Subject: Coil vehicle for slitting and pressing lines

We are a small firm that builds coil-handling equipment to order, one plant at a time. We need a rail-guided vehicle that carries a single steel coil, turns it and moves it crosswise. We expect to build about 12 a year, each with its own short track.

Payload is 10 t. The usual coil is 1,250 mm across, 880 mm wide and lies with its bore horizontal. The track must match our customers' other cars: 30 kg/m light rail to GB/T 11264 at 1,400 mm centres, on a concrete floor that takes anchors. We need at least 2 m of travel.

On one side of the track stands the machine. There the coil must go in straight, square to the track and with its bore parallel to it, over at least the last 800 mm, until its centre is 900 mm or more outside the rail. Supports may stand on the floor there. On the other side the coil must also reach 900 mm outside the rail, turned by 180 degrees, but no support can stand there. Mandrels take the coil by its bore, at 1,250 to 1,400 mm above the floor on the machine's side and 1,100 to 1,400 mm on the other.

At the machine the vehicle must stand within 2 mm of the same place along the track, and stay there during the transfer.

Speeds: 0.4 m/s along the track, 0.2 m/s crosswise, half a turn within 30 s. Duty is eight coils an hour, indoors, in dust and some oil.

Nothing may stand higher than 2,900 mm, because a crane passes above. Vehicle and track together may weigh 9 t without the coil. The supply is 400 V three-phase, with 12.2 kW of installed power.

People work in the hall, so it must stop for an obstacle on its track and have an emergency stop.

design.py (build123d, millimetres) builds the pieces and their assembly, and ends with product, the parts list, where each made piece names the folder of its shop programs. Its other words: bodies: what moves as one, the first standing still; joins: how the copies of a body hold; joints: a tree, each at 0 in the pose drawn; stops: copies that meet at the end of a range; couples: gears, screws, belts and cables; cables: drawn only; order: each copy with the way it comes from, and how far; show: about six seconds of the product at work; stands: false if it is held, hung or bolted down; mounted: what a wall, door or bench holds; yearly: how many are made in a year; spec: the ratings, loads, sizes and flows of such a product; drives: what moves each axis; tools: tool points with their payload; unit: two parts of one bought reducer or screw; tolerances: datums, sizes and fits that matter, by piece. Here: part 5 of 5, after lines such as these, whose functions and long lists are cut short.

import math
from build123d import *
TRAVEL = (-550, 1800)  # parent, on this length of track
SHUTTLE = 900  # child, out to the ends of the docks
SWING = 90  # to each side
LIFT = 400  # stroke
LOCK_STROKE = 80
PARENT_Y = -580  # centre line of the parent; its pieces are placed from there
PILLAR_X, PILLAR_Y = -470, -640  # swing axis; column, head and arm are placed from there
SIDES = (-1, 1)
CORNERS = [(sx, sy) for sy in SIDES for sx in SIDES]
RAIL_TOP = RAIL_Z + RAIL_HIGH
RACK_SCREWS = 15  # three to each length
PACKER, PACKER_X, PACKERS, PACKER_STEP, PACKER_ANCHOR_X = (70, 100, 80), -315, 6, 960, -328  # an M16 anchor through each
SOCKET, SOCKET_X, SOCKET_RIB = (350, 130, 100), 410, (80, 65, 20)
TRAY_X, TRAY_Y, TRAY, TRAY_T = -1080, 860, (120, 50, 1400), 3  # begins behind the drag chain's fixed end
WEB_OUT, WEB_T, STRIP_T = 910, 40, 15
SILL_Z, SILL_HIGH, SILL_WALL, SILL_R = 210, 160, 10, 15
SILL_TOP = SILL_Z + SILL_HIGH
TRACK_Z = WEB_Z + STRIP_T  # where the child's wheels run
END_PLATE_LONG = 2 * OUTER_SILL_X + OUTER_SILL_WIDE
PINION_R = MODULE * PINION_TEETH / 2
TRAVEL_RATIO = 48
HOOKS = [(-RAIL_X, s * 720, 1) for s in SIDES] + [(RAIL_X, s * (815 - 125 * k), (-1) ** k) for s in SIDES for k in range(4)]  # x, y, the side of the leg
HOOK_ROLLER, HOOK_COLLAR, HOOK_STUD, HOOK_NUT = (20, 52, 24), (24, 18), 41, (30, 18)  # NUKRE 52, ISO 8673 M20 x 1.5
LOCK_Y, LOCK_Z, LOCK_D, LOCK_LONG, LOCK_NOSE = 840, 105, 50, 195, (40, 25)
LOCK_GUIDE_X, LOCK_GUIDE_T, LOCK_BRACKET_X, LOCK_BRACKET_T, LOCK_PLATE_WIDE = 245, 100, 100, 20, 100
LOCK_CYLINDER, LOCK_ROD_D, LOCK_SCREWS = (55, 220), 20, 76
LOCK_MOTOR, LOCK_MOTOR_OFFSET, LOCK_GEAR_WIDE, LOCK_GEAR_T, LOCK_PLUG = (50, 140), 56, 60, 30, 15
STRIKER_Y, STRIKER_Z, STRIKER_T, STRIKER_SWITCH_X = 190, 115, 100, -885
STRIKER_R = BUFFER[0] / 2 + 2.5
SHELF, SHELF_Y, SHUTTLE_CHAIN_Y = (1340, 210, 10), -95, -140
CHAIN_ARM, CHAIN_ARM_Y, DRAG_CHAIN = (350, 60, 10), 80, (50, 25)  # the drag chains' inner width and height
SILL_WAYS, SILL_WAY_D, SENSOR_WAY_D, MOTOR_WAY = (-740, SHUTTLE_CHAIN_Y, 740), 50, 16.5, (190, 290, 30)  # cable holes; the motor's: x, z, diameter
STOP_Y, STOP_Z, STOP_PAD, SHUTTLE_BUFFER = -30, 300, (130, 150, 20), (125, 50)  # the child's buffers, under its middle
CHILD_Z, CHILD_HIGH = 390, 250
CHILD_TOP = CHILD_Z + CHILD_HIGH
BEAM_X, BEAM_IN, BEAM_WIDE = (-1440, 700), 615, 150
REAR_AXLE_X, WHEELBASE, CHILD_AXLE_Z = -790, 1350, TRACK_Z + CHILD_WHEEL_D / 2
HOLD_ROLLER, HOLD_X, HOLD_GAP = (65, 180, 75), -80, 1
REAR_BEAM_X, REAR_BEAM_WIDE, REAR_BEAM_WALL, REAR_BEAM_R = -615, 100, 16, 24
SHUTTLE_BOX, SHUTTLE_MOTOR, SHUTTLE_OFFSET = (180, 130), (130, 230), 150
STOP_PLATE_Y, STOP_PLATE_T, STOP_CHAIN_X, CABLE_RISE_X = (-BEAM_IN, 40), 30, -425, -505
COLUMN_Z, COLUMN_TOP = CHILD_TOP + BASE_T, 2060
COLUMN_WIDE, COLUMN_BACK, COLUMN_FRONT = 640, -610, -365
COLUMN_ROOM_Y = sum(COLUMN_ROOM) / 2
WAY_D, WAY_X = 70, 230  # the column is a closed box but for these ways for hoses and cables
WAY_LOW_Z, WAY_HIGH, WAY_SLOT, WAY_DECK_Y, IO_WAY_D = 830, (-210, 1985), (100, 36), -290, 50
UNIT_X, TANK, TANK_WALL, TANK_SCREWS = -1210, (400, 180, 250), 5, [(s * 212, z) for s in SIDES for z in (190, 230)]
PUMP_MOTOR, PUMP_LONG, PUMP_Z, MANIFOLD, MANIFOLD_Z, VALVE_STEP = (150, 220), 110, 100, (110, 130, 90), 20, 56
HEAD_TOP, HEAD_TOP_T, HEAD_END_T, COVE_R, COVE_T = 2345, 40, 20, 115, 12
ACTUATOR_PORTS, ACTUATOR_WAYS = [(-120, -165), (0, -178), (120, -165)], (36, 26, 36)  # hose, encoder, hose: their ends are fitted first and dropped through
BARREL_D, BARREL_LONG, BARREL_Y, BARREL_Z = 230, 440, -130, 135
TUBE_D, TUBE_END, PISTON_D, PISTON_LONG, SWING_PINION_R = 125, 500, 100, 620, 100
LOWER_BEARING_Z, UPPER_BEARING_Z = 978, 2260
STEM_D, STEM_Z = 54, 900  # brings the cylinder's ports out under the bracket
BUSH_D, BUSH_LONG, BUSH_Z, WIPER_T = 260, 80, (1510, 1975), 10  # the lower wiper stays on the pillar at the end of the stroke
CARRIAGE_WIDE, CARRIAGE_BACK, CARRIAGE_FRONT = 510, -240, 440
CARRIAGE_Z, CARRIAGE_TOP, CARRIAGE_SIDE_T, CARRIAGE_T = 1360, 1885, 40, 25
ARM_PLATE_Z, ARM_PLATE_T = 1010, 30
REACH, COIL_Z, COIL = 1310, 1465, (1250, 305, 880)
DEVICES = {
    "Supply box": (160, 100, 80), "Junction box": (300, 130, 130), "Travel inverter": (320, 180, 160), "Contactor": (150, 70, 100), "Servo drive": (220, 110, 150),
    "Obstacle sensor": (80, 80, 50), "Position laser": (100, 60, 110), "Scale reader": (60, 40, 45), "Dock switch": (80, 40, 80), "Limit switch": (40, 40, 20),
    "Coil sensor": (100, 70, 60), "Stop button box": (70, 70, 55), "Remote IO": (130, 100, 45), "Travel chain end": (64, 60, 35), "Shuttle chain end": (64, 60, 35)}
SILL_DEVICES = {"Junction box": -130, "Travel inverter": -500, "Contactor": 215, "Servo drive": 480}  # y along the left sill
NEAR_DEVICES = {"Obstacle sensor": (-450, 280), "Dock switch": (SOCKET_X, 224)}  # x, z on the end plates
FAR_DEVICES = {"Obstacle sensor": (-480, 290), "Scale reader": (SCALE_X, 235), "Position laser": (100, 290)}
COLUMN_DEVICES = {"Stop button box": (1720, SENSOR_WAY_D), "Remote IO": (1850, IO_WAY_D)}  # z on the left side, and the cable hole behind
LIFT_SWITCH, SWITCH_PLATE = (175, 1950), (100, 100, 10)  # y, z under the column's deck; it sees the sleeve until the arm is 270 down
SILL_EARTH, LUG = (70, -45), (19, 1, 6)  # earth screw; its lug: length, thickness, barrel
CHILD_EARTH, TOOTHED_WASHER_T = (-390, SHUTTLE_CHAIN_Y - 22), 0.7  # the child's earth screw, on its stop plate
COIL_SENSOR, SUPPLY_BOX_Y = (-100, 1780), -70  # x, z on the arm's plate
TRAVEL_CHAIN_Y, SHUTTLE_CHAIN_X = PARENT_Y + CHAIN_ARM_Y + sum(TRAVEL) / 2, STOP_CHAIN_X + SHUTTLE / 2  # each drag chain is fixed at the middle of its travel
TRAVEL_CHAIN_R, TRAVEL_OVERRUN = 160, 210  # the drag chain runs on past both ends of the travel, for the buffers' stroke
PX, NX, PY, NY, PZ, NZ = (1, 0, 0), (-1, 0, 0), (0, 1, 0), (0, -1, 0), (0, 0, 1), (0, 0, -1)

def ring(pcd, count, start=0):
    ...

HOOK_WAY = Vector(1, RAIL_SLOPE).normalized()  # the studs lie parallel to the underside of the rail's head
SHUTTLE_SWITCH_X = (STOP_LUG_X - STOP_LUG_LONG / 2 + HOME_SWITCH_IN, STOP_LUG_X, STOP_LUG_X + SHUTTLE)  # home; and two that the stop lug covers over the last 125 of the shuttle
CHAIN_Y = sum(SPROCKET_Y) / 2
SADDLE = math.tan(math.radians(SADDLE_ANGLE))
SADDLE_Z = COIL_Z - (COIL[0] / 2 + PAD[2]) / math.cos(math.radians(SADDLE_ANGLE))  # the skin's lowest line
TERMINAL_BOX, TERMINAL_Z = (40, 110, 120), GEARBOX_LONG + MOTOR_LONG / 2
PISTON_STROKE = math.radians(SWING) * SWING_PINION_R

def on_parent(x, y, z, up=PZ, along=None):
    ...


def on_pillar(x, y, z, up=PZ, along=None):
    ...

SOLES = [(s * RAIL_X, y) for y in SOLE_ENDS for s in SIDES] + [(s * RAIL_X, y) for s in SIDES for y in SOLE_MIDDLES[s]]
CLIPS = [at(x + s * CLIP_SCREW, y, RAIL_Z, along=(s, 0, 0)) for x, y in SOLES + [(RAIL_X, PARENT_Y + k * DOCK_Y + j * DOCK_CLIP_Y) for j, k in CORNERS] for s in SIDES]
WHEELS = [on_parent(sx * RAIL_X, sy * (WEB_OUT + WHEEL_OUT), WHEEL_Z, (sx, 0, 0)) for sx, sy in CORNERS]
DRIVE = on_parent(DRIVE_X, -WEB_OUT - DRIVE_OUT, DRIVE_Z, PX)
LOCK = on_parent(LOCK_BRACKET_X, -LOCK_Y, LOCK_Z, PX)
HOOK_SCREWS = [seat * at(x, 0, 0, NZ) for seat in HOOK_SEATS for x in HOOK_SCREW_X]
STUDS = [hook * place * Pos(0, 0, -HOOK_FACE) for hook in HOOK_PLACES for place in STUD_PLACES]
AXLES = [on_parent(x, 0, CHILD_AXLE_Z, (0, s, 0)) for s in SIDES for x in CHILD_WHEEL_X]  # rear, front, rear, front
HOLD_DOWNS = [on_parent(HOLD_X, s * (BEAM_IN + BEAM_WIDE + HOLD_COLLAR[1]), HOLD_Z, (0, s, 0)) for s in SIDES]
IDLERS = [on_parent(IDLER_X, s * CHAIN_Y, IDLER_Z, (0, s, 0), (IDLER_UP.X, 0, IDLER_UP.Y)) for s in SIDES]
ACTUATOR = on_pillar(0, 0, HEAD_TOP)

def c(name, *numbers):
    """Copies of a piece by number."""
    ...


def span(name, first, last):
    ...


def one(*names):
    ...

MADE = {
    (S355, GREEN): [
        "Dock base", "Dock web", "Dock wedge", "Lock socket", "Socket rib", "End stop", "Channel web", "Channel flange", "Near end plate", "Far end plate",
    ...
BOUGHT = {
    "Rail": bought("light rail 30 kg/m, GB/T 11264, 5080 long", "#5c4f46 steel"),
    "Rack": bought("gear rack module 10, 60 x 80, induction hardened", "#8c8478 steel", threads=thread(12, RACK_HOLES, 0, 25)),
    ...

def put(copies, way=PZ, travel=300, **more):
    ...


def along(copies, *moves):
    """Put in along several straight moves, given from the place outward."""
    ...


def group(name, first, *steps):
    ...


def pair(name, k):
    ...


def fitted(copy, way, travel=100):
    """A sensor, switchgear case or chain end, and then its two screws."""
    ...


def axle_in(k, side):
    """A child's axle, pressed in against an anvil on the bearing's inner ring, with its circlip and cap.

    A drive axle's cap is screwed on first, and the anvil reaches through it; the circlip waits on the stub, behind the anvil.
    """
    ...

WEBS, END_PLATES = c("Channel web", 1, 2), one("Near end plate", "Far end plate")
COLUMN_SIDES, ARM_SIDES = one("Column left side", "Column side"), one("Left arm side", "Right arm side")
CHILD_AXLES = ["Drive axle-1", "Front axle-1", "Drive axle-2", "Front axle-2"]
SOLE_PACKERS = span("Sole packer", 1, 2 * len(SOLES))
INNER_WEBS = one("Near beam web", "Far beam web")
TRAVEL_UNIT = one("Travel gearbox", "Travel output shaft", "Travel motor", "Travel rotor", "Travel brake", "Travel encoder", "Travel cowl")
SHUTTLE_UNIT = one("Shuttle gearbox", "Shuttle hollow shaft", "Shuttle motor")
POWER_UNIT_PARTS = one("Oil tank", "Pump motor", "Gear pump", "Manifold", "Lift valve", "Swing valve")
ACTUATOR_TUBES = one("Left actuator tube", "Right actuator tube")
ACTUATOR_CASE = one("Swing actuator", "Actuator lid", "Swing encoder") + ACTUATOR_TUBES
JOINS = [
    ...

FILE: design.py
    *[[f"Arm pin-{k}", other, "press"] for k in (1, 2) for other in (ARM_SIDES[k - 1], f"Carriage side-{k}")],
    *[["Coil-1", f"Cradle pad-{k}", "rests"] for k in (1, 2)]]

ORDER_TRACK = [
    {"put": SOLE_PACKERS}, put(span("Sole plate", 1, len(SOLES))),
    *[step for k in (1, 2) for step in (
        group(f"dock {k}", f"Dock base-{k}", put(f"Dock web-{2 * k - 1}"), put(f"Dock web-{2 * k}"), put(c("Dock wedge", 2 * k - 1, 2 * k)),
              *[put(f"{name}-{j}") for j in (2 * k - 1, 2 * k) for name in ("Dock shim", "Dock strip")], put(span("Strip screw", 6 * k - 5, 6 * k), travel=50),
              *([put("Lock socket-1"), put(c("Socket rib", 1, 2))] if k == 1 else [])),
        put(f"@dock {k}", travel=500))],
    group("rack", "Rack bed-1", put(span("Bed packer", 1, PACKERS), NZ), put("Rack-1"), put(span("Rack screw", 1, RACK_SCREWS), NZ, 80), put("Scale-1")),
    put("@rack"), put(c("Rail", 1, 2), travel=500), put(span("Rail clip", 1, len(CLIPS))), put(span("Clip screw", 1, len(CLIPS)), travel=150),
    put(one("Cable tray", "Supply box")), put("Travel chain end-2")]
ORDER_PARENT = [
    group("parent", c("Cross member", 1, 2), put(c("Brace", 1, 3), NX), put(c("Brace", 2, 4), PX), put("Inner sill-1", NX), put("Inner sill-2", PX),
          put("Chain shelf-1", NZ), put(c("Stop pad", 1, 2)), put("Left sill-1", NX), put("Right sill-1", PX), put(span("Hook seat", 1, len(HOOKS)), NZ), put("Striker-1", NZ), put("Chain arm-1"),
          put(END_PLATES[0], NY), put(END_PLATES[1], PY), put(c("Channel flange", 1, 2)), put(one("Lock guide", "Lock bracket"), NZ),
          put(WEBS), put([*span("Cheek", 1, 4), "Drive bracket-1"], NY, 400), put(span("Cheek", 5, 8), PY, 400), put("Drive pad-1", NY, 400),
          put(c("Wear strip", 1, 2)), put(c("Top flange", 1, 2)),  # after stress relief, which would soften them
          *[step for k, (sx, sy) in enumerate(CORNERS, 1) for out, back in [((sx, 0, 0), (-sx, 0, 0))] for step in (
              group(f"wheel {k}", f"Parent wheel-{k}", put(pair("Wheel", 2 * k - 1), back, 100), put(f"Middle spacer-{k}", out, 100), put(pair("Wheel", 2 * k), out, 100),
                    put(f"Side spacer-{2 * k - 1}", back, 50), put(f"Side spacer-{2 * k}", out, 50)),
              put(f"@wheel {k}", (0, sy, 0), 400), put(f"Wheel axle-{k}", out), put(f"Inner axle cap-{k}", back, 40), put(span("Axle cap screw", 4 * k - 3, 4 * k), back, 40),
              put(f"Outer axle cap-{k}", out, 40), put(f"Axle screw-{k}", out, 50))],
          *[step for k, (_, _, side) in enumerate(HOOKS, 1) for out in [Vector(side * HOOK_WAY.X, 0, HOOK_WAY.Y)] for step in (
              group(f"hook {k}", f"Rail hook-{k}", *[put([f"Hook stud-{j}", f"Hook roller-{j}"], -out, HOOK_STUD + 2) for j in (2 * k - 1, 2 * k)], put(c("Hook nut", 2 * k - 1, 2 * k), out, 25)),
              put(f"@hook {k}", NZ))],
          *[put(span(name, 1, len(HOOK_SCREWS)), NZ, 150) for name in ("Hook spring", "Hook screw")],
          put(one("Lock cylinder", "Lock rod"), NX, 100), put(span("Device screw", 1, 4), NX, 40), put("Lock bolt-1", PX, 200), put("Buffer-1", NY, 60), put("Buffer-2", PY, 60),
          put(one("Grommet", "Motor grommet"), PY, 30), put(span("Grommet", 2, 4), NY, 30), put(span("Cable duct", 1, 3), NX), put("Earth lug-1", NX, 20), put("Toothed washer-1", NX, 20), put("Earth screw-1", NX, 30),
          *[step for copy in one(*SILL_DEVICES) for step in fitted(copy, NX)], *fitted("Obstacle sensor-1", NY),
          *[step for copy in ["Obstacle sensor-2", *one("Dock switch", "Scale reader", "Position laser")] for step in fitted(copy, PY)],
          *[step for copy in one("Limit switch", "Travel chain end") for step in fitted(copy, NZ)],
          *[step for copy in [*c("Limit switch", 2, 3, 4), "Shuttle chain end-1"] for step in fitted(copy, PZ)],
          put("Set screw-1", NZ, 80)),
    put("@parent", PY, 4500),
    along(TRAVEL_UNIT, (113, 0, 0), (0, -400, 0)), *[along(span(name, 1, 8), (-170, 0, 0), (0, -400, 0)) for name in ("Washer", "Gearbox screw")], put("Set screw-2", travel=80), put("Pinion-1", NX, 82),
    put("Pinion washer-1", NX, 30), put("Pinion screw-1", NX, 65)]
ORDER_STOPS = [step for k, s in ((1, -1), (2, 1)) for step in (
    group(f"end stop {k}", f"End stop-{k}", put(f"Buffer-{k + 2}", (0, -s, 0), 60)), put(f"@end stop {k}", (NX, PZ)[s > 0]))]
UNDER_CHILD = (750, 0, 0), (0, 0, 500)  # the way out from under the cross beam
ORDER_CHILD = [
    group("child", "Cross beam bottom-1", put("Cross beam web-1", NX), put("Cross beam web-2", PX), put("Slot wall-1"), put("Cell diaphragm-1"), put("Cross beam top-1"), put("Beam doubler-1", PX),
          *[step for k, s in ((1, -1), (2, 1)) for step in (
              group(f"side beam {k}", INNER_WEBS[k - 1], put(c("Axle housing", 2 * k - 1, 2 * k), (0, -s, 0)),
                    *[put(p, (0, s, 0)) for p in (f"Beam top-{k}", *(c("Beam diaphragm", 1, 2) if k == 2 else []), f"Housing saddle-{k}", c("Main housing", 2 * k - 1, 2 * k), f"Beam web-{k}")],
                    put(f"Beam bottom-{k}", NZ)),
              put(f"@side beam {k}", (0, s, 0)))],
          put("Rear beam-1"), put("Stop plate-1", NZ), put("Bay diaphragm-1"), put("Bay deck-1"), put(c("Gusset", 1, 2), NZ), put("Column base-1"),
          group("column", "Column back-1", put("Column floor-1", PY), put(COLUMN_SIDES[0], NX), put(COLUMN_SIDES[1], PX),
                put("Column front-1", PY, 600), put("Column deck-1"), put("Switch plate-1", NZ), put("Hood side-1", NX), put("Hood side-2", PX),
                group("bracket", "Bracket floor-1", put("Lower housing-1"), put(c("Bracket end", 1, 2)), put("Bracket top-1"), put("Bracket cheek-1", NX), put("Bracket cheek-2", PX)),
                put("@bracket", PY), put(one("Left head cove", "Head cove")), put(c("Head end", 1, 2)), group("head", "Head top-1", put("Upper housing-1", NZ)), put("@head")),
          put("@column"), *[along(f"{name}-2", (0, 0, 300), (0, 1200, 0)) for name in ("Earth lug", "Toothed washer", "Earth screw")],
          *[put(pair("Hub", k), (0, -s, 0), 60) for k, s in enumerate((-1, -1, 1, 1), 1)],
          put("Torque ring-1", travel=30), put(SHUTTLE_UNIT, NX),
          *[step for k, s in enumerate((-1, -1, 1, 1), 1) for step in (
              group(f"axle {k}", CHILD_AXLES[k - 1], put(pair("Main", k), (0, -s, 0), 800),
                    put([*c("Hub key", 2 * k - 1, 2 * k), *([f"Axle key-{(k + 1) // 2}"] if k % 2 else [])], PX, 20), put(f"Sprocket-{k}", (0, -s, 0), 800), put(f"Child wheel-{k}", (0, s, 0), 100)),
              *axle_in(k, s))],
          *[put(copy, travel=90) for copy in ("Torque sleeve-1", "Torque ring-2", "Washer-9", "Torque screw-1")],
          {"put": c("Chain", 1, 2), "in_place": "threaded"},
          *[step for k, s in ((1, -1), (2, 1)) for step in (
              along(f"Idler spacer-{k}", (0, -s * 25, -8), (0, 0, -100)), put([f"Idler-{k}", f"Idler race-{k}"], NZ, 120), put(f"Idler nut-{k}", NZ, 100),
              put(f"Idler washer-{k}", (0, s, 0), 20), put(f"Idler screw-{k}", (0, s, 0), 130))],
          *[step for k, s in ((1, -1), (2, 1)) for step in (
              group(f"hold-down {k}", f"Hold-down pin-{k}", *[put(p, (0, s, 0), 100) for p in ([f"Hold-down race-{k}", f"Hold-down roller-{k}"], f"Hold-down cap-{k}", f"Hold-down screw-{k}")]),
              put(f"@hold-down {k}", (0, s, 0)), put(f"Set screw-{k + 2}", travel=90))],
          put("Nameplate-1", NY, 20), put(span("Cover screw", 1, 4), NY, 30), *[step for copy in one(*COLUMN_DEVICES) for step in fitted(copy, NX)], *fitted("Limit switch-5", NY),
          put(pair("Swing", 1), travel=150), put("Bearing cover-1", travel=50), put(span("Bearing cover screw", 1, 6), travel=40),
          group("carriage", "Sleeve-1", put("Carriage deck-1", NZ), put("Carriage deck-2", travel=400), put("Carriage end-1", NY), put("Carriage end-2", PY),
                put("Carriage side-1", NX), put("Carriage side-2", PX), put("Bush-1", NZ), put("Wiper-1", NZ), put("Bush-2", travel=350), put("Wiper-2")),
          along("@carriage", (0, 0, -297), (0, 700, 0)),
          group("pillar", "Lower journal-1", put(one("Lift cylinder", "Lift rod")), put(span("Cylinder screw", 1, 4), NZ, 250), put("Pillar-1", travel=1000), put(span("Journal screw", 1, 8), NZ, 60)),
          put("@pillar", travel=1500), along("Journal cap-1", (0, 0, -140), (0, 400, 0)), along(span("Journal cap screw", 1, 4), (0, 0, -140), (0, 400, 0)),
          group("crosshead", "Crosshead-1", *[step for k, (_, s) in enumerate(CORNERS, 1) for step in (put(f"Liner-{k}", (0, s, 0), 20), put(c("Liner screw", 2 * k - 1, 2 * k), (0, s, 0), 30))]),
          put("@crosshead", NX, 500), put(c("Crosshead screw", 1, 2), travel=350), put("Upper journal-1"), put(c("Dowel", 1, 2)), put(span("Journal screw", 9, 16)), put(pair("Swing", 2)),
          put([*ACTUATOR_CASE, *one("Actuator rack", "Actuator shaft")]), put(span("Actuator screw", 1, 4), travel=80), put(c("Dowel", 3, 4), travel=80), put("Head cover-1", NX, 30), put(span("Cover screw", 5, 8), NX, 30),
          put(POWER_UNIT_PARTS), put(span("Tank screw", 1, 4), NY, 30)),
    put("@child", NX, 2000), *[along(step["put"], (0, 0, -40), *UNDER_CHILD) for step in fitted("Shuttle chain end-2", NZ)],
    group("stop lug", "Stop lug-1", put("Shuttle buffer-1", NX, 60), put("Shuttle buffer-2", PX, 60)),
    along("@stop lug", (0, 0, -1), *UNDER_CHILD), along(span("Stop lug screw", 1, 4), (0, 0, 320), (0, 1200, 0))]
ORDER_ARM = [
    group("arm", "Arm plate-1", put(ARM_SIDES[0], NX), put(ARM_SIDES[1], PX), put("Heel boss-1", NX), put("Heel boss-2", PX),
          group("cradle", "Cradle belly-1", put("Cradle skin-1")), put("@cradle", PY), put("Cradle cheek-1", NX), put("Cradle cheek-2", PX),
          *[step for k, s in ((1, -1), (2, 1)) for step in (put(f"Cradle pad-{k}"), put(span("Pad screw", 4 * k - 3, 4 * k), (0, -s * SADDLE, 1), 50))],
          *fitted("Coil sensor-1", PY)),
    put("@arm", PY), put(c("Arm shim", 1, 2), travel=520), put([*span("Arm screw", 1, 4), "Arm pin-1"], NX, 150), put([*span("Arm screw", 5, 8), "Arm pin-2"], PX, 150), put("Coil-1", travel=1500)]


def copies_in(steps):
    return [copy for step in steps for copy in (copies_in(step["steps"]) if "steps" in step else step["put"]) if not copy.startswith("@")]


def steps_of(steps, name):
    return next((s["steps"] for s in steps if s.get("group") == name), None) or [x for s in steps if "steps" in s for x in steps_of(s["steps"], name)]


MOVING = {
    **{f"parent wheel {k}": [f"Parent wheel-{k}", *c("Wheel bearing outer", 2 * k - 1, 2 * k)] for k in range(1, 5)},
    **{f"hook roller {k}": [f"Hook roller-{k}"] for k in range(1, len(STUDS) + 1)},
    **{f"hold-down roller {k}": [f"Hold-down roller-{k}"] for k in (1, 2)},
    "pinion": one("Pinion", "Pinion washer", "Pinion screw", "Travel output shaft"),
    "travel rotor": one("Travel rotor"),
    "lock bolt": one("Lock bolt", "Lock rod"),
    "drive axles": [*c("Drive axle", 1, 2), *c("Child wheel", 1, 3), *c("Sprocket", 1, 3), *c("Hub key", 1, 2, 5, 6), *c("Axle key", 1, 2), *c("Hub bearing inner", 1, 3), *c("Main bearing inner", 1, 3), *c("Circlip", 1, 3), "Shuttle hollow shaft-1"],
    **{f"front axle {k}": [f"Front axle-{k}", f"Child wheel-{2 * k}", f"Sprocket-{2 * k}", *c("Hub key", 4 * k - 1, 4 * k), f"Hub bearing inner-{2 * k}", f"Main bearing inner-{2 * k}", f"Circlip-{2 * k}"] for k in (1, 2)},
    **{f"idler {k}": [f"Idler-{k}"] for k in (1, 2)},
    "actuator rack": one("Actuator rack"),
    "pillar": [*one("Pillar", "Lower journal", "Upper journal", "Lift cylinder", "Journal cap", "Actuator shaft"), *c("Swing bearing inner", 1, 2),
               *span("Journal screw", 1, 16), *c("Dowel", 1, 2), *span("Cylinder screw", 1, 4), *span("Journal cap screw", 1, 4)],
    "arm": [*copies_in(steps_of(ORDER_CHILD, "carriage")), *copies_in(ORDER_ARM), *copies_in(steps_of(ORDER_CHILD, "crosshead")), "Lift rod-1", *c("Crosshead screw", 1, 2)]}
RIDERS = {copy for copies in MOVING.values() for copy in copies}
BODIES = {
    "track": copies_in(ORDER_TRACK + ORDER_STOPS),
    "parent": [copy for copy in copies_in(ORDER_PARENT) if copy not in RIDERS],
    "child": [copy for copy in copies_in(ORDER_CHILD) if copy not in RIDERS],
    **MOVING}


def joint(name, kind, on_body, moves, place, axis, **more):
    return {"name": name, "type": kind, "on": on_body, "moves": moves, "at": list(place.position), "axis": list(axis), **more}


def run(body, d, origin, start, *moves):
    """Points along straight runs with round bends. Each move changes the coordinates that it names; "r" sets the bend at its end."""
    corners = [dict(zip("xyz", start))]
    for move in moves:
        corners.append({axis: move.get(axis, corners[-1][axis]) for axis in "xyz"})
    corners = [Vector(*corner.values()) + Vector(origin) for corner in corners]
    ways = [(b - a).normalized() for a, b in zip(corners, corners[1:])]
    points = [(corners[0], ways[0])]
    for move, corner, before, after in zip(moves, corners[1:], ways, ways[1:]):
        back = move.get("r", BEND * d) * math.tan(math.radians(before.get_angle(after)) / 2)
        points += [(corner - before * back, before), (corner + after * back, after)]
    return [[body, [round(v, 1) for v in point], [round(v, 3) for v in way]] for point, way in [*points, (corners[-1], ways[-1])]]


def on_floor(d, *route):
    return run("track", d, (0, 0, 0), *route)


def in_parent(d, *route, body="parent"):
    return run(body, d, (0, PARENT_Y, 0), *route)


def in_column(d, *route, body="child"):
    return run(body, d, (PILLAR_X, PILLAR_Y, 0), *route)


def cable(d, *parts, finish="black rubber"):
    return {"d": d, "finish": finish, "through": [point for how, *route in parts for point in how(d, *route)]}


def X(x):
    return {"x": x}


def Y(y):
    return {"y": y}


def Z(z):
    return {"z": z}


def in_child(d, *route):
    return in_parent(d, *route, body="child")


def in_pillar(d, *route):
    return in_column(d, *route, body="pillar")


def in_arm(d, *route):
    return in_column(d, *route, body="arm")


BEND = 3.4  # bend radius in cable diameters
EARTH, CHAIN_BAND, CHAIN_BAND_D = "#7fae2a plastic", "black plastic", 20
SILL_FACE, SILL_MID = -END_PLATE_LONG / 2, SILL_Z + SILL_HIGH / 2
BOX_Y, INVERTER_Y, CONTACTOR_Y, SERVO_Y = ([y + s * DEVICES[name][0] / 2 for s in SIDES] for name, y in SILL_DEVICES.items())
BOX_LID, BOX_UNDER = SILL_FACE - DEVICES["Junction box"][2], SILL_MID - DEVICES["Junction box"][1] / 2
NEAR_WAY, _, FAR_WAY = SILL_WAYS
END_HALF, END_MID, BAND_OUT = DEVICES["Travel chain end"][1] / 2, DEVICES["Travel chain end"][2] / 2, DRAG_CHAIN[0] / 2 + 3
TRAVEL_LOOP = ({"y": TRAVEL_CHAIN_Y + END_HALF + (TRAVEL_OVERRUN - TRAVEL[0]) / 2 + TRAVEL_CHAIN_R, "r": TRAVEL_CHAIN_R}, {"z": SILL_TOP - END_MID, "r": TRAVEL_CHAIN_R}, Y(TRAVEL_CHAIN_Y))
SHUTTLE_LOOP = ({"x": SHUTTLE_CHAIN_X + 110, "r": 70}, {"z": CHILD_Z - END_MID, "r": 70}, X(SHUTTLE_CHAIN_X - END_HALF))
TANK_END, UNIT_Y, VALVE_TOP = UNIT_X + TANK[0] / 2, BEAM_IN - TANK[1] / 2, CHILD_Z + MANIFOLD_Z + MANIFOLD[2] + 50
MANIFOLD_FACE, ROOM_Y, LANE_X = TANK_END + MANIFOLD[0], COLUMN_ROOM_Y, REAR_BEAM_X - REAR_BEAM_WIDE / 2 - 13  # the hoses run behind the rear beam
TO_PARENT, RISE = PARENT_Y - PILLAR_Y, CABLE_RISE_X - PILLAR_X  # the parent's centre line and the cables' rise, from the pillar
BUTTON_Z, IO_Z = (z for z, _ in COLUMN_DEVICES.values())
IO_PORTS = [(-COLUMN_WIDE / 2, ROOM_Y + y, IO_Z + z) for y, z in ring(30, 6, 30)]
SWITCH_HALF, SWITCH_MID = DEVICES["Limit switch"][1] / 2, DEVICES["Limit switch"][2] / 2

# Rails: 400 V 3-phase 32 A from the floor box; 24 V 10 A from the junction box, for the lock, the sensors and, by the child's bus cable, the remote I/O.
# The PLC stands in a floor cabinet and talks over the bus cable, which also carries the two stop channels.
# All switchgear is sealed and hangs on the parent's left sill, away from the oil.
# Travel motor (11 A, 17 A peak), its brake and encoder: the inverter, by one hybrid cable.
# Shuttle motor (5.5 A, 10 A peak), its brake and encoder: the servo drive, by one hybrid cable. Pump motor (8.2 A): the contactor. Both cables pass through the junction box.
# Inverter and servo drive brake into their own resistors. The power unit's thermal cut-out lies in series with the contactor's coil, by two cores of the pump motor's cable
# Lock (2.5 A) with its switches, dock switch, four limit switches, scale reader, laser and obstacle sensors: the junction box's I/O.
# Valves (2 A each), lift and swing encoders and coil sensor: the remote I/O on the column.
# The stop button opens the safety relay, which drops the contactor and both drives' torque; the brakes close and the valves centre.
# The travel's limit switch slows the parent over each end stop's foot. Two of the shuttle's slow the child at its ends, and the third is its home switch.
# The home switch and the lift's switch lie in parallel in the stop channels, which the remote I/O passes through: the relay opens if the arm is more than 270 down and the child
# more than 30 out. The cradle would meet the switchgear at 320 down and 115 out. A key switch in the cabinet then lets the arm rise.
# The earth core of the mains cable goes to a screw of its own in the parent's sill, and a wire in the drag chain to another in the child; the motors' cables have their earth cores.
# Each drag chain is drawn as its two side bands, and the coil sensor's spiral cable without its turns
# Fixed cables are tied down and have edge guards at the column's holes: only the cables are drawn
CABLES = [
    *[cable(d, (on_floor, (TRAY_X + x, SUPPLY_BOX_Y + DEVICES["Supply box"][1] / 2, TRAY_T + END_MID), *TRAVEL_LOOP),
            (in_parent, (TRAY_X + x, CHAIN_ARM_Y + END_HALF, SILL_TOP - END_MID), Y(10), {"y": -100, "z": SILL_MID}, Y(y), X(BOX_LID))) for d, x, y in ((18, 10, -190), (10, -14, -240))],  # mains 5G6; bus
    *[cable(d, (in_parent, (SILL_FACE - x, BOX_Y[0], SILL_MID), Y(INVERTER_Y[1]))) for d, x in ((12, 70), (8, 40))],  # inverter: 4G2.5; bus
    cable(16, (in_parent, (SILL_FACE - 70, INVERTER_Y[0], SILL_MID + 12), Y(NEAR_WAY), X(-560), {"x": -300, "z": MOTOR_WAY[1]}, X(MOTOR_WAY[0]), Y(-WEB_OUT - 46))),  # travel motor
    *[cable(d, (in_parent, (SILL_FACE - x, BOX_Y[1], SILL_MID + z), Y(CONTACTOR_Y[0]))) for d, x, z in ((10, 75, 15), (10, 75, -15), (5, 40, 0))],  # contactor: line; load; coil
    *[cable(d, (in_parent, (SILL_FACE - x, BOX_Y[1], SILL_MID + z), Y(SERVO_Y[0]))) for d, x, z in ((10, 80, 45), (8, 50, 45), (12, 80, -45))],  # servo drive: 4G1.5; bus; motor
    *[cable(6, (in_parent, (SILL_FACE - x, BOX_Y[0] + 40, BOX_UNDER), Z(BOX_UNDER - 30), Y(NEAR_WAY + y), Z(SILL_MID - 10), *route)) for x, y, route in (
        (30, -12, [X(NEAR_DEVICES["Obstacle sensor"][0]), Y(-WEB_OUT)]),
        (45, 0, [X(LOCK_BRACKET_X - LOCK_CYLINDER[1] + LOCK_GEAR_T / 2), Y(LOCK_MOTOR_OFFSET - LOCK_Y), Z(LOCK_Z + LOCK_GEAR_WIDE / 2 + LOCK_PLUG)]),
        (60, 12, [X(SOCKET_X), Y(-LOCK_Y - 10), Z(NEAR_DEVICES["Dock switch"][1] + 20)]))],
    *[cable(6, (in_parent, (SILL_FACE - 40 - 12 * k, BOX_Y[1] - 30, BOX_UNDER), Z(BOX_UNDER - 22), Y(FAR_WAY - 12 * k), Z(SILL_MID), *([X(-560), {"x": x - 45, "z": z}] if z != SILL_MID else []), X(x), Y(WEB_OUT)))
      for k, (x, z) in enumerate(FAR_DEVICES.values(), -1)],
    cable(5, (in_parent, (SILL_FACE - 105, BOX_Y[1] - 30, BOX_UNDER), Z(BOX_UNDER - 30), Y(STRIKER_Y), Z(STRIKER_Z - STRIKER_R - SWITCH_MID), X(STRIKER_SWITCH_X - SWITCH_HALF))),
    *[cable(5, (in_parent, (SILL_FACE, SHUTTLE_CHAIN_Y - 4 * s, SILL_MID - 14), X(-600), {"x": -540, "y": STOP_Y - 45 - 4 * s, "z": SILL_Z + SWITCH_MID}, X(x), Y(STOP_Y - SWITCH_HALF)))
      for s, x in zip(SIDES, SHUTTLE_SWITCH_X[1:])],
    cable(5, (in_parent, (SILL_FACE, SHUTTLE_CHAIN_Y + 12, SILL_MID - 14), X(-595), Z(SILL_Z + SWITCH_MID), Y(STOP_Y + 60), X(SHUTTLE_SWITCH_X[0]), Y(STOP_Y + SWITCH_HALF))),
    *[cable(d, (in_parent, (SILL_FACE, SHUTTLE_CHAIN_Y + k, SILL_MID), X(-560), {"x": -400, "z": SILL_Z + END_MID}, *SHUTTLE_LOOP),
            (in_column, (STOP_CHAIN_X + END_HALF - PILLAR_X, TO_PARENT + SHUTTLE_CHAIN_Y + k, CHILD_Z - END_MID), X(RISE + x), *route)) for d, k, x, route in (
        (10, -14, -12, [Z(CHILD_TOP + 25), X(LANE_X - 5 - PILLAR_X), Z(475), Y(TO_PARENT + UNIT_Y - 100), Z(620), X(MANIFOLD_FACE - PILLAR_X),
                        {"x": TANK_END + 30 - PILLAR_X, "y": TO_PARENT + UNIT_Y - 60}, X(TANK_END - PILLAR_X)]),  # pump motor and thermal cut-out: 7G1.5
        (10, 0, 12, [Z(505), Y(ROOM_Y), Z(735), X(WAY_X + 10), Z(IO_Z), X(-COLUMN_WIDE / 2)]),  # bus, 24 V and stop channels
        (12, 14, 0, [Z(CHILD_AXLE_Z + SHUTTLE_OFFSET + 15), X(REAR_AXLE_X + SHUTTLE_MOTOR[0] / 2 - PILLAR_X)]))],  # shuttle motor
    cable(5, (in_parent, (SILL_FACE - LUG[2] / 2, BOX_Y[1], SILL_MID + SILL_EARTH[1]), Y(SILL_EARTH[0] - LUG[0])), finish=EARTH),
    cable(5, (in_parent, (SILL_FACE, SHUTTLE_CHAIN_Y - 7, SILL_MID + 12), X(-560), {"x": -400, "y": CHILD_EARTH[1], "z": SILL_Z + END_MID}, *SHUTTLE_LOOP),
          (in_child, (STOP_CHAIN_X + END_HALF, CHILD_EARTH[1], CHILD_Z - END_MID), X(CABLE_RISE_X + 20), Z(455), X(-458), {"x": -425, "z": CHILD_Z + STOP_PLATE_T + LUG[2] / 2}, X(CHILD_EARTH[0] - LUG[0])), finish=EARTH),
    *[cable(6, (in_column, port, X(-WAY_X - 20), Z(412 + 4 * s), Y(TO_PARENT + UNIT_Y - 85 - 6 * s), Z(VALVE_TOP + 45 + 4 * s), X(TANK_END + (MANIFOLD[0] - s * VALVE_STEP) / 2 - PILLAR_X),
                Y(TO_PARENT + UNIT_Y), Z(VALVE_TOP))) for s, port in ((1, IO_PORTS[5]), (-1, IO_PORTS[2]))],  # valves
    cable(6, (in_column, IO_PORTS[4], X(-275), Z(BUTTON_Z), X(-COLUMN_WIDE / 2))),
    cable(6, (in_column, IO_PORTS[0], X(WAY_HIGH[0] + 25), Z(WAY_HIGH[1]), Y(WAY_DECK_Y), Z(COLUMN_TOP + 25), Y(WAY_DECK_Y + 70), X(0), Z(2230), Y(ACTUATOR_PORTS[1][1]), Z(HEAD_TOP + 12))),  # swing encoder
    cable(6, (in_column, IO_PORTS[1], X(0), Z(WAY_HIGH[1]), Y(COLUMN_FRONT + 20)),
          (in_arm, (0, CARRIAGE_BACK + 20, CARRIAGE_TOP + 35), Z(CARRIAGE_TOP + 4), X(-190), Y(150), {"x": COIL_SENSOR[0], "y": 250}, Y(CARRIAGE_FRONT + ARM_PLATE_T + 30),
           Z(COIL_SENSOR[1] + DEVICES["Coil sensor"][1] / 2))),
    cable(5, (in_column, (-COLUMN_WIDE / 2, ROOM_Y, IO_Z + 7), X(WAY_HIGH[0] + 10), Z(WAY_HIGH[1] + 8), Y(-300), {"x": -235, "y": -240, "z": 2020}, Y(LIFT_SWITCH[0] - SWITCH_MID), X(0),
              Z(LIFT_SWITCH[1] + SWITCH_HALF))),  # the lift's switch
    cable(6, (in_column, IO_PORTS[3], X(WAY_X - 10), Z(WAY_LOW_Z + 18), X(0), Y(-30)), (in_pillar, (0, 16, STEM_Z - 10), Z(STEM_Z))),  # lift encoder
    # Hoses DN 6, 400 bar: to both sides of the lift cylinder and of the swing actuator.
    *[cable(13, (in_column, (MANIFOLD_FACE - PILLAR_X, TO_PARENT + UNIT_Y + 25, 440 + 10 * s), X(LANE_X - PILLAR_X), Y(ROOM_Y + 8 * s), Z(WAY_LOW_Z - 8 - s * 9), X(s * 15), Y(-55)),
            (in_pillar, (s * 15, -6, STEM_Z - 10), Z(STEM_Z))) for s in SIDES],
    *[cable(13, (in_column, (MANIFOLD_FACE - PILLAR_X, TO_PARENT + UNIT_Y - 20 - 15 * s, 430), X(LANE_X - 24 - 8 * s - PILLAR_X), Y(ROOM_Y + 24), Z(WAY_HIGH[1]), Y(WAY_DECK_Y), Z(2140 + s * 20), X(x), Y(y), Z(HEAD_TOP)))
      for s, (x, y) in zip(SIDES, ACTUATOR_PORTS[::2])],
    *[cable(CHAIN_BAND_D, (on_floor, (TRAY_X + s * BAND_OUT, TRAVEL_CHAIN_Y + END_HALF, TRAY_T + END_MID), *TRAVEL_LOOP),
            (in_parent, (TRAY_X + s * BAND_OUT, CHAIN_ARM_Y + 2 * END_HALF, SILL_TOP - END_MID), Y(CHAIN_ARM_Y + END_HALF)), finish=CHAIN_BAND) for s in SIDES],
    *[cable(CHAIN_BAND_D, (in_parent, (SHUTTLE_CHAIN_X + END_HALF, SHUTTLE_CHAIN_Y + s * BAND_OUT, SILL_Z + END_MID), *SHUTTLE_LOOP),
            (in_column, (STOP_CHAIN_X + 2 * END_HALF - PILLAR_X, TO_PARENT + SHUTTLE_CHAIN_Y + s * BAND_OUT, CHILD_Z - END_MID), X(STOP_CHAIN_X + END_HALF - PILLAR_X)), finish=CHAIN_BAND) for s in SIDES]]

product = {
    "name": "Rotating rail-guided steel coil transport vehicle",
    "yearly": 12,
    "pieces": {**{name: {"folder": name.lower().replace(" ", "_").replace("-", "_"), "material": material, "finish": finish} for (material, finish), names in MADE.items() for name in names}, **BOUGHT},
    "bodies": BODIES,
    "joins": JOINS,
    "joints": [
        joint("travel", "slide", "track", "parent", on_parent(0, 0, RAIL_TOP), PY, range=list(TRAVEL)),
        joint("shuttle", "slide", "parent", "child", on_parent(0, 0, TRACK_Z), PX, range=[0, SHUTTLE]),
        joint("swing", "hinge", "child", "pillar", on_pillar(0, 0, LOWER_BEARING_Z), PZ, range=[-SWING, SWING]),
        # The controller lowers the arm only when it stands crosswise: all the way away from the docks, and by 230 toward them, where the cross beam lies under it.
        # It lets the child run only when the lock is in and the arm is at most 260 down, and lowers further only with the child home; two safety switches back this up.
        # It lets the parent run only when the child is home and the lock is out. These are not listed
        joint("lift", "slide", "pillar", "arm", on_pillar(0, 0, BUSH_Z[0]), PZ, range=[-LIFT, 0], after={"swing": SWING}),
        joint("lock", "slide", "parent", "lock bolt", LOCK, PX, range=[0, LOCK_STROKE]),
        *[joint(f"parent wheel {k}", "hinge", "parent", f"parent wheel {k}", w, PX) for k, w in enumerate(WHEELS, 1)],
        *[joint(f"hook roller {k}", "hinge", "parent", f"hook roller {k}", stud * Pos(0, 0, HOOK_ROLLER[2] / 2), Plane(stud).z_dir) for k, stud in enumerate(STUDS, 1)],
        *[joint(f"hold-down roller {k}", "hinge", "child", f"hold-down roller {k}", h * Pos(0, 0, HOLD_ROLLER[2] / 2), PY) for k, h in enumerate(HOLD_DOWNS, 1)],
        joint("pinion", "hinge", "parent", "pinion", DRIVE, PX),
        joint("travel rotor", "hinge", "parent", "travel rotor", DRIVE * Pos(0, 0, TERMINAL_Z), PX),
        joint("drive axles", "hinge", "child", "drive axles", AXLES[0], PY),
        *[joint(f"front axle {k}", "hinge", "child", f"front axle {k}", AXLES[2 * k - 1] * Pos(0, 0, CHAIN_Y), PY) for k in (1, 2)],
        *[joint(f"idler {k}", "hinge", "child", f"idler {k}", idler, PY) for k, idler in enumerate(IDLERS, 1)],
        joint("actuator rack", "slide", "child", "actuator rack", ACTUATOR * Pos(0, BARREL_Y, BARREL_Z), PX, range=[-PISTON_STROKE, PISTON_STROKE])],
    "stops": [
        *[{"joint": "travel", "at": end, "between": c("Buffer", k, k + 2)} for k, end in enumerate(TRAVEL, 1)],
        *[{"joint": "shuttle", "at": end, "between": [f"Shuttle buffer-{k}", f"Stop pad-{k}"]} for k, end in enumerate((0, SHUTTLE), 1)],
        *[{"joint": "lift", "at": end, "between": one("Lift rod", "Lift cylinder")} for end in (-LIFT, 0)],
        *[{"joint": "lock", "at": end, "between": one("Lock rod", "Lock cylinder")} for end in (0, LOCK_STROKE)],
        *[{"joint": "swing", "at": s * SWING, "between": ["Actuator rack-1", tube]} for tube, s in zip(ACTUATOR_TUBES, SIDES)]],
    "couples": [
        {"follows": "pinion", "drive": "travel", "ratio": -math.degrees(1 / PINION_R), "between": one("Pinion", "Rack")},
        {"follows": "travel rotor", "drive": "pinion", "ratio": TRAVEL_RATIO, "between": one("Travel rotor", "Travel output shaft"), "unit": True},
        *[{"follows": f"parent wheel {k}", "drive": "travel", "between": [f"Parent wheel-{k}", f"Rail-{2 - k % 2}"], "friction": True} for k in range(1, 5)],
        {"follows": "drive axles", "drive": "shuttle", "between": ["Child wheel-3", "Wear strip-2"], "friction": True},
        *[{"follows": f"front axle {k}", "drive": "drive axles", "between": c("Sprocket", 2 * k, 2 * k - 1), "belt": f"Chain-{k}"} for k in (1, 2)],
        *[{"follows": f"idler {k}", "drive": "drive axles", "between": [f"Idler-{k}", f"Sprocket-{2 * k - 1}"], "belt": f"Chain-{k}", "crossed": True} for k in (1, 2)],
        {"follows": "actuator rack", "drive": "swing", "ratio": math.radians(SWING_PINION_R), "between": one("Actuator rack", "Actuator shaft"), "unit": True}],

    # Lifting 10 t takes 113 kN and up to 90 kN of friction in the bushes. Swing and lift are rated at 18 MPa, and peak at the relief valves' 20.
    # A brake stop of the laden parent puts 10 kN m on the swing; the laden child needs up to 10 kN to climb out of the track joint from rest.
    "drives": [
        {"joint": "travel", "by": one("Travel gearbox", "Travel output shaft"), "rated": 10300, "peak": 15500, "speed": 500, "brake": True},
        {"joint": "shuttle", "by": one("Shuttle gearbox", "Shuttle hollow shaft"), "rated": 7900, "peak": 13000, "speed": 250, "brake": True},
        {"joint": "swing", "by": one("Swing actuator", "Actuator shaft"), "rated": 13000, "peak": 15000, "speed": 9, "brake": True},
        {"joint": "lift", "by": one("Lift cylinder", "Lift rod"), "rated": 210000, "peak": 235000, "speed": 15, "brake": True},
        {"joint": "lock", "by": one("Lock cylinder", "Lock rod"), "rated": 1000, "peak": 1200, "speed": 40, "brake": True}],
    "tools": [{"on": "Cradle skin-1", "at": [PILLAR_X, PILLAR_Y + REACH, SADDLE_Z], "payload_kg": 10000}],
    # The holes of the dowels and of the arm's pins are sized through both pieces at assembly; each piece lists this as its own step
    "tolerances": {"together": [["Pillar", "Upper journal"], ["Left arm side", "Carriage side"], ["Right arm side", "Carriage side"]]},
    "cables": CABLES,
    "order": ORDER_TRACK + ORDER_PARENT + ORDER_STOPS + ORDER_CHILD + ORDER_ARM,
    "show": [
        {"move": {"travel": 1200}, "seconds": 1.2}, {"move": {"travel": 0, "swing": -SWING}, "seconds": 1.4}, {"move": {"lock": LOCK_STROKE}, "seconds": 0.3},
        {"move": {"shuttle": SHUTTLE}, "seconds": 1}, {"move": {"lift": -220}, "seconds": 0.6}, {"move": {"lift": 0}, "seconds": 0.5},
        {"move": {"shuttle": 0}, "seconds": 0.8}, {"move": {"lock": 0, "swing": SWING}, "seconds": 1.4}, {"move": {"lift": -LIFT}, "seconds": 0.7}],
    "stands": False,
    # Levelled on anchors in the floor, which pass through the packers. Grout then bears the rails over their whole length, as the sole plates alone would not.
    # Anchors, grout, the laser's reflector and the fence that keeps people from the pinion and the arm belong to the site and are left out
    "mounted": [*SOLE_PACKERS, *span("Bed packer", 1, PACKERS), *c("Dock base", 1, 2), *c("End stop", 1, 2), *one("Cable tray", "Supply box"), "Travel chain end-2"],
    "spec": {"grams": 7600000, "volts": 400, "watts": 12200},
}
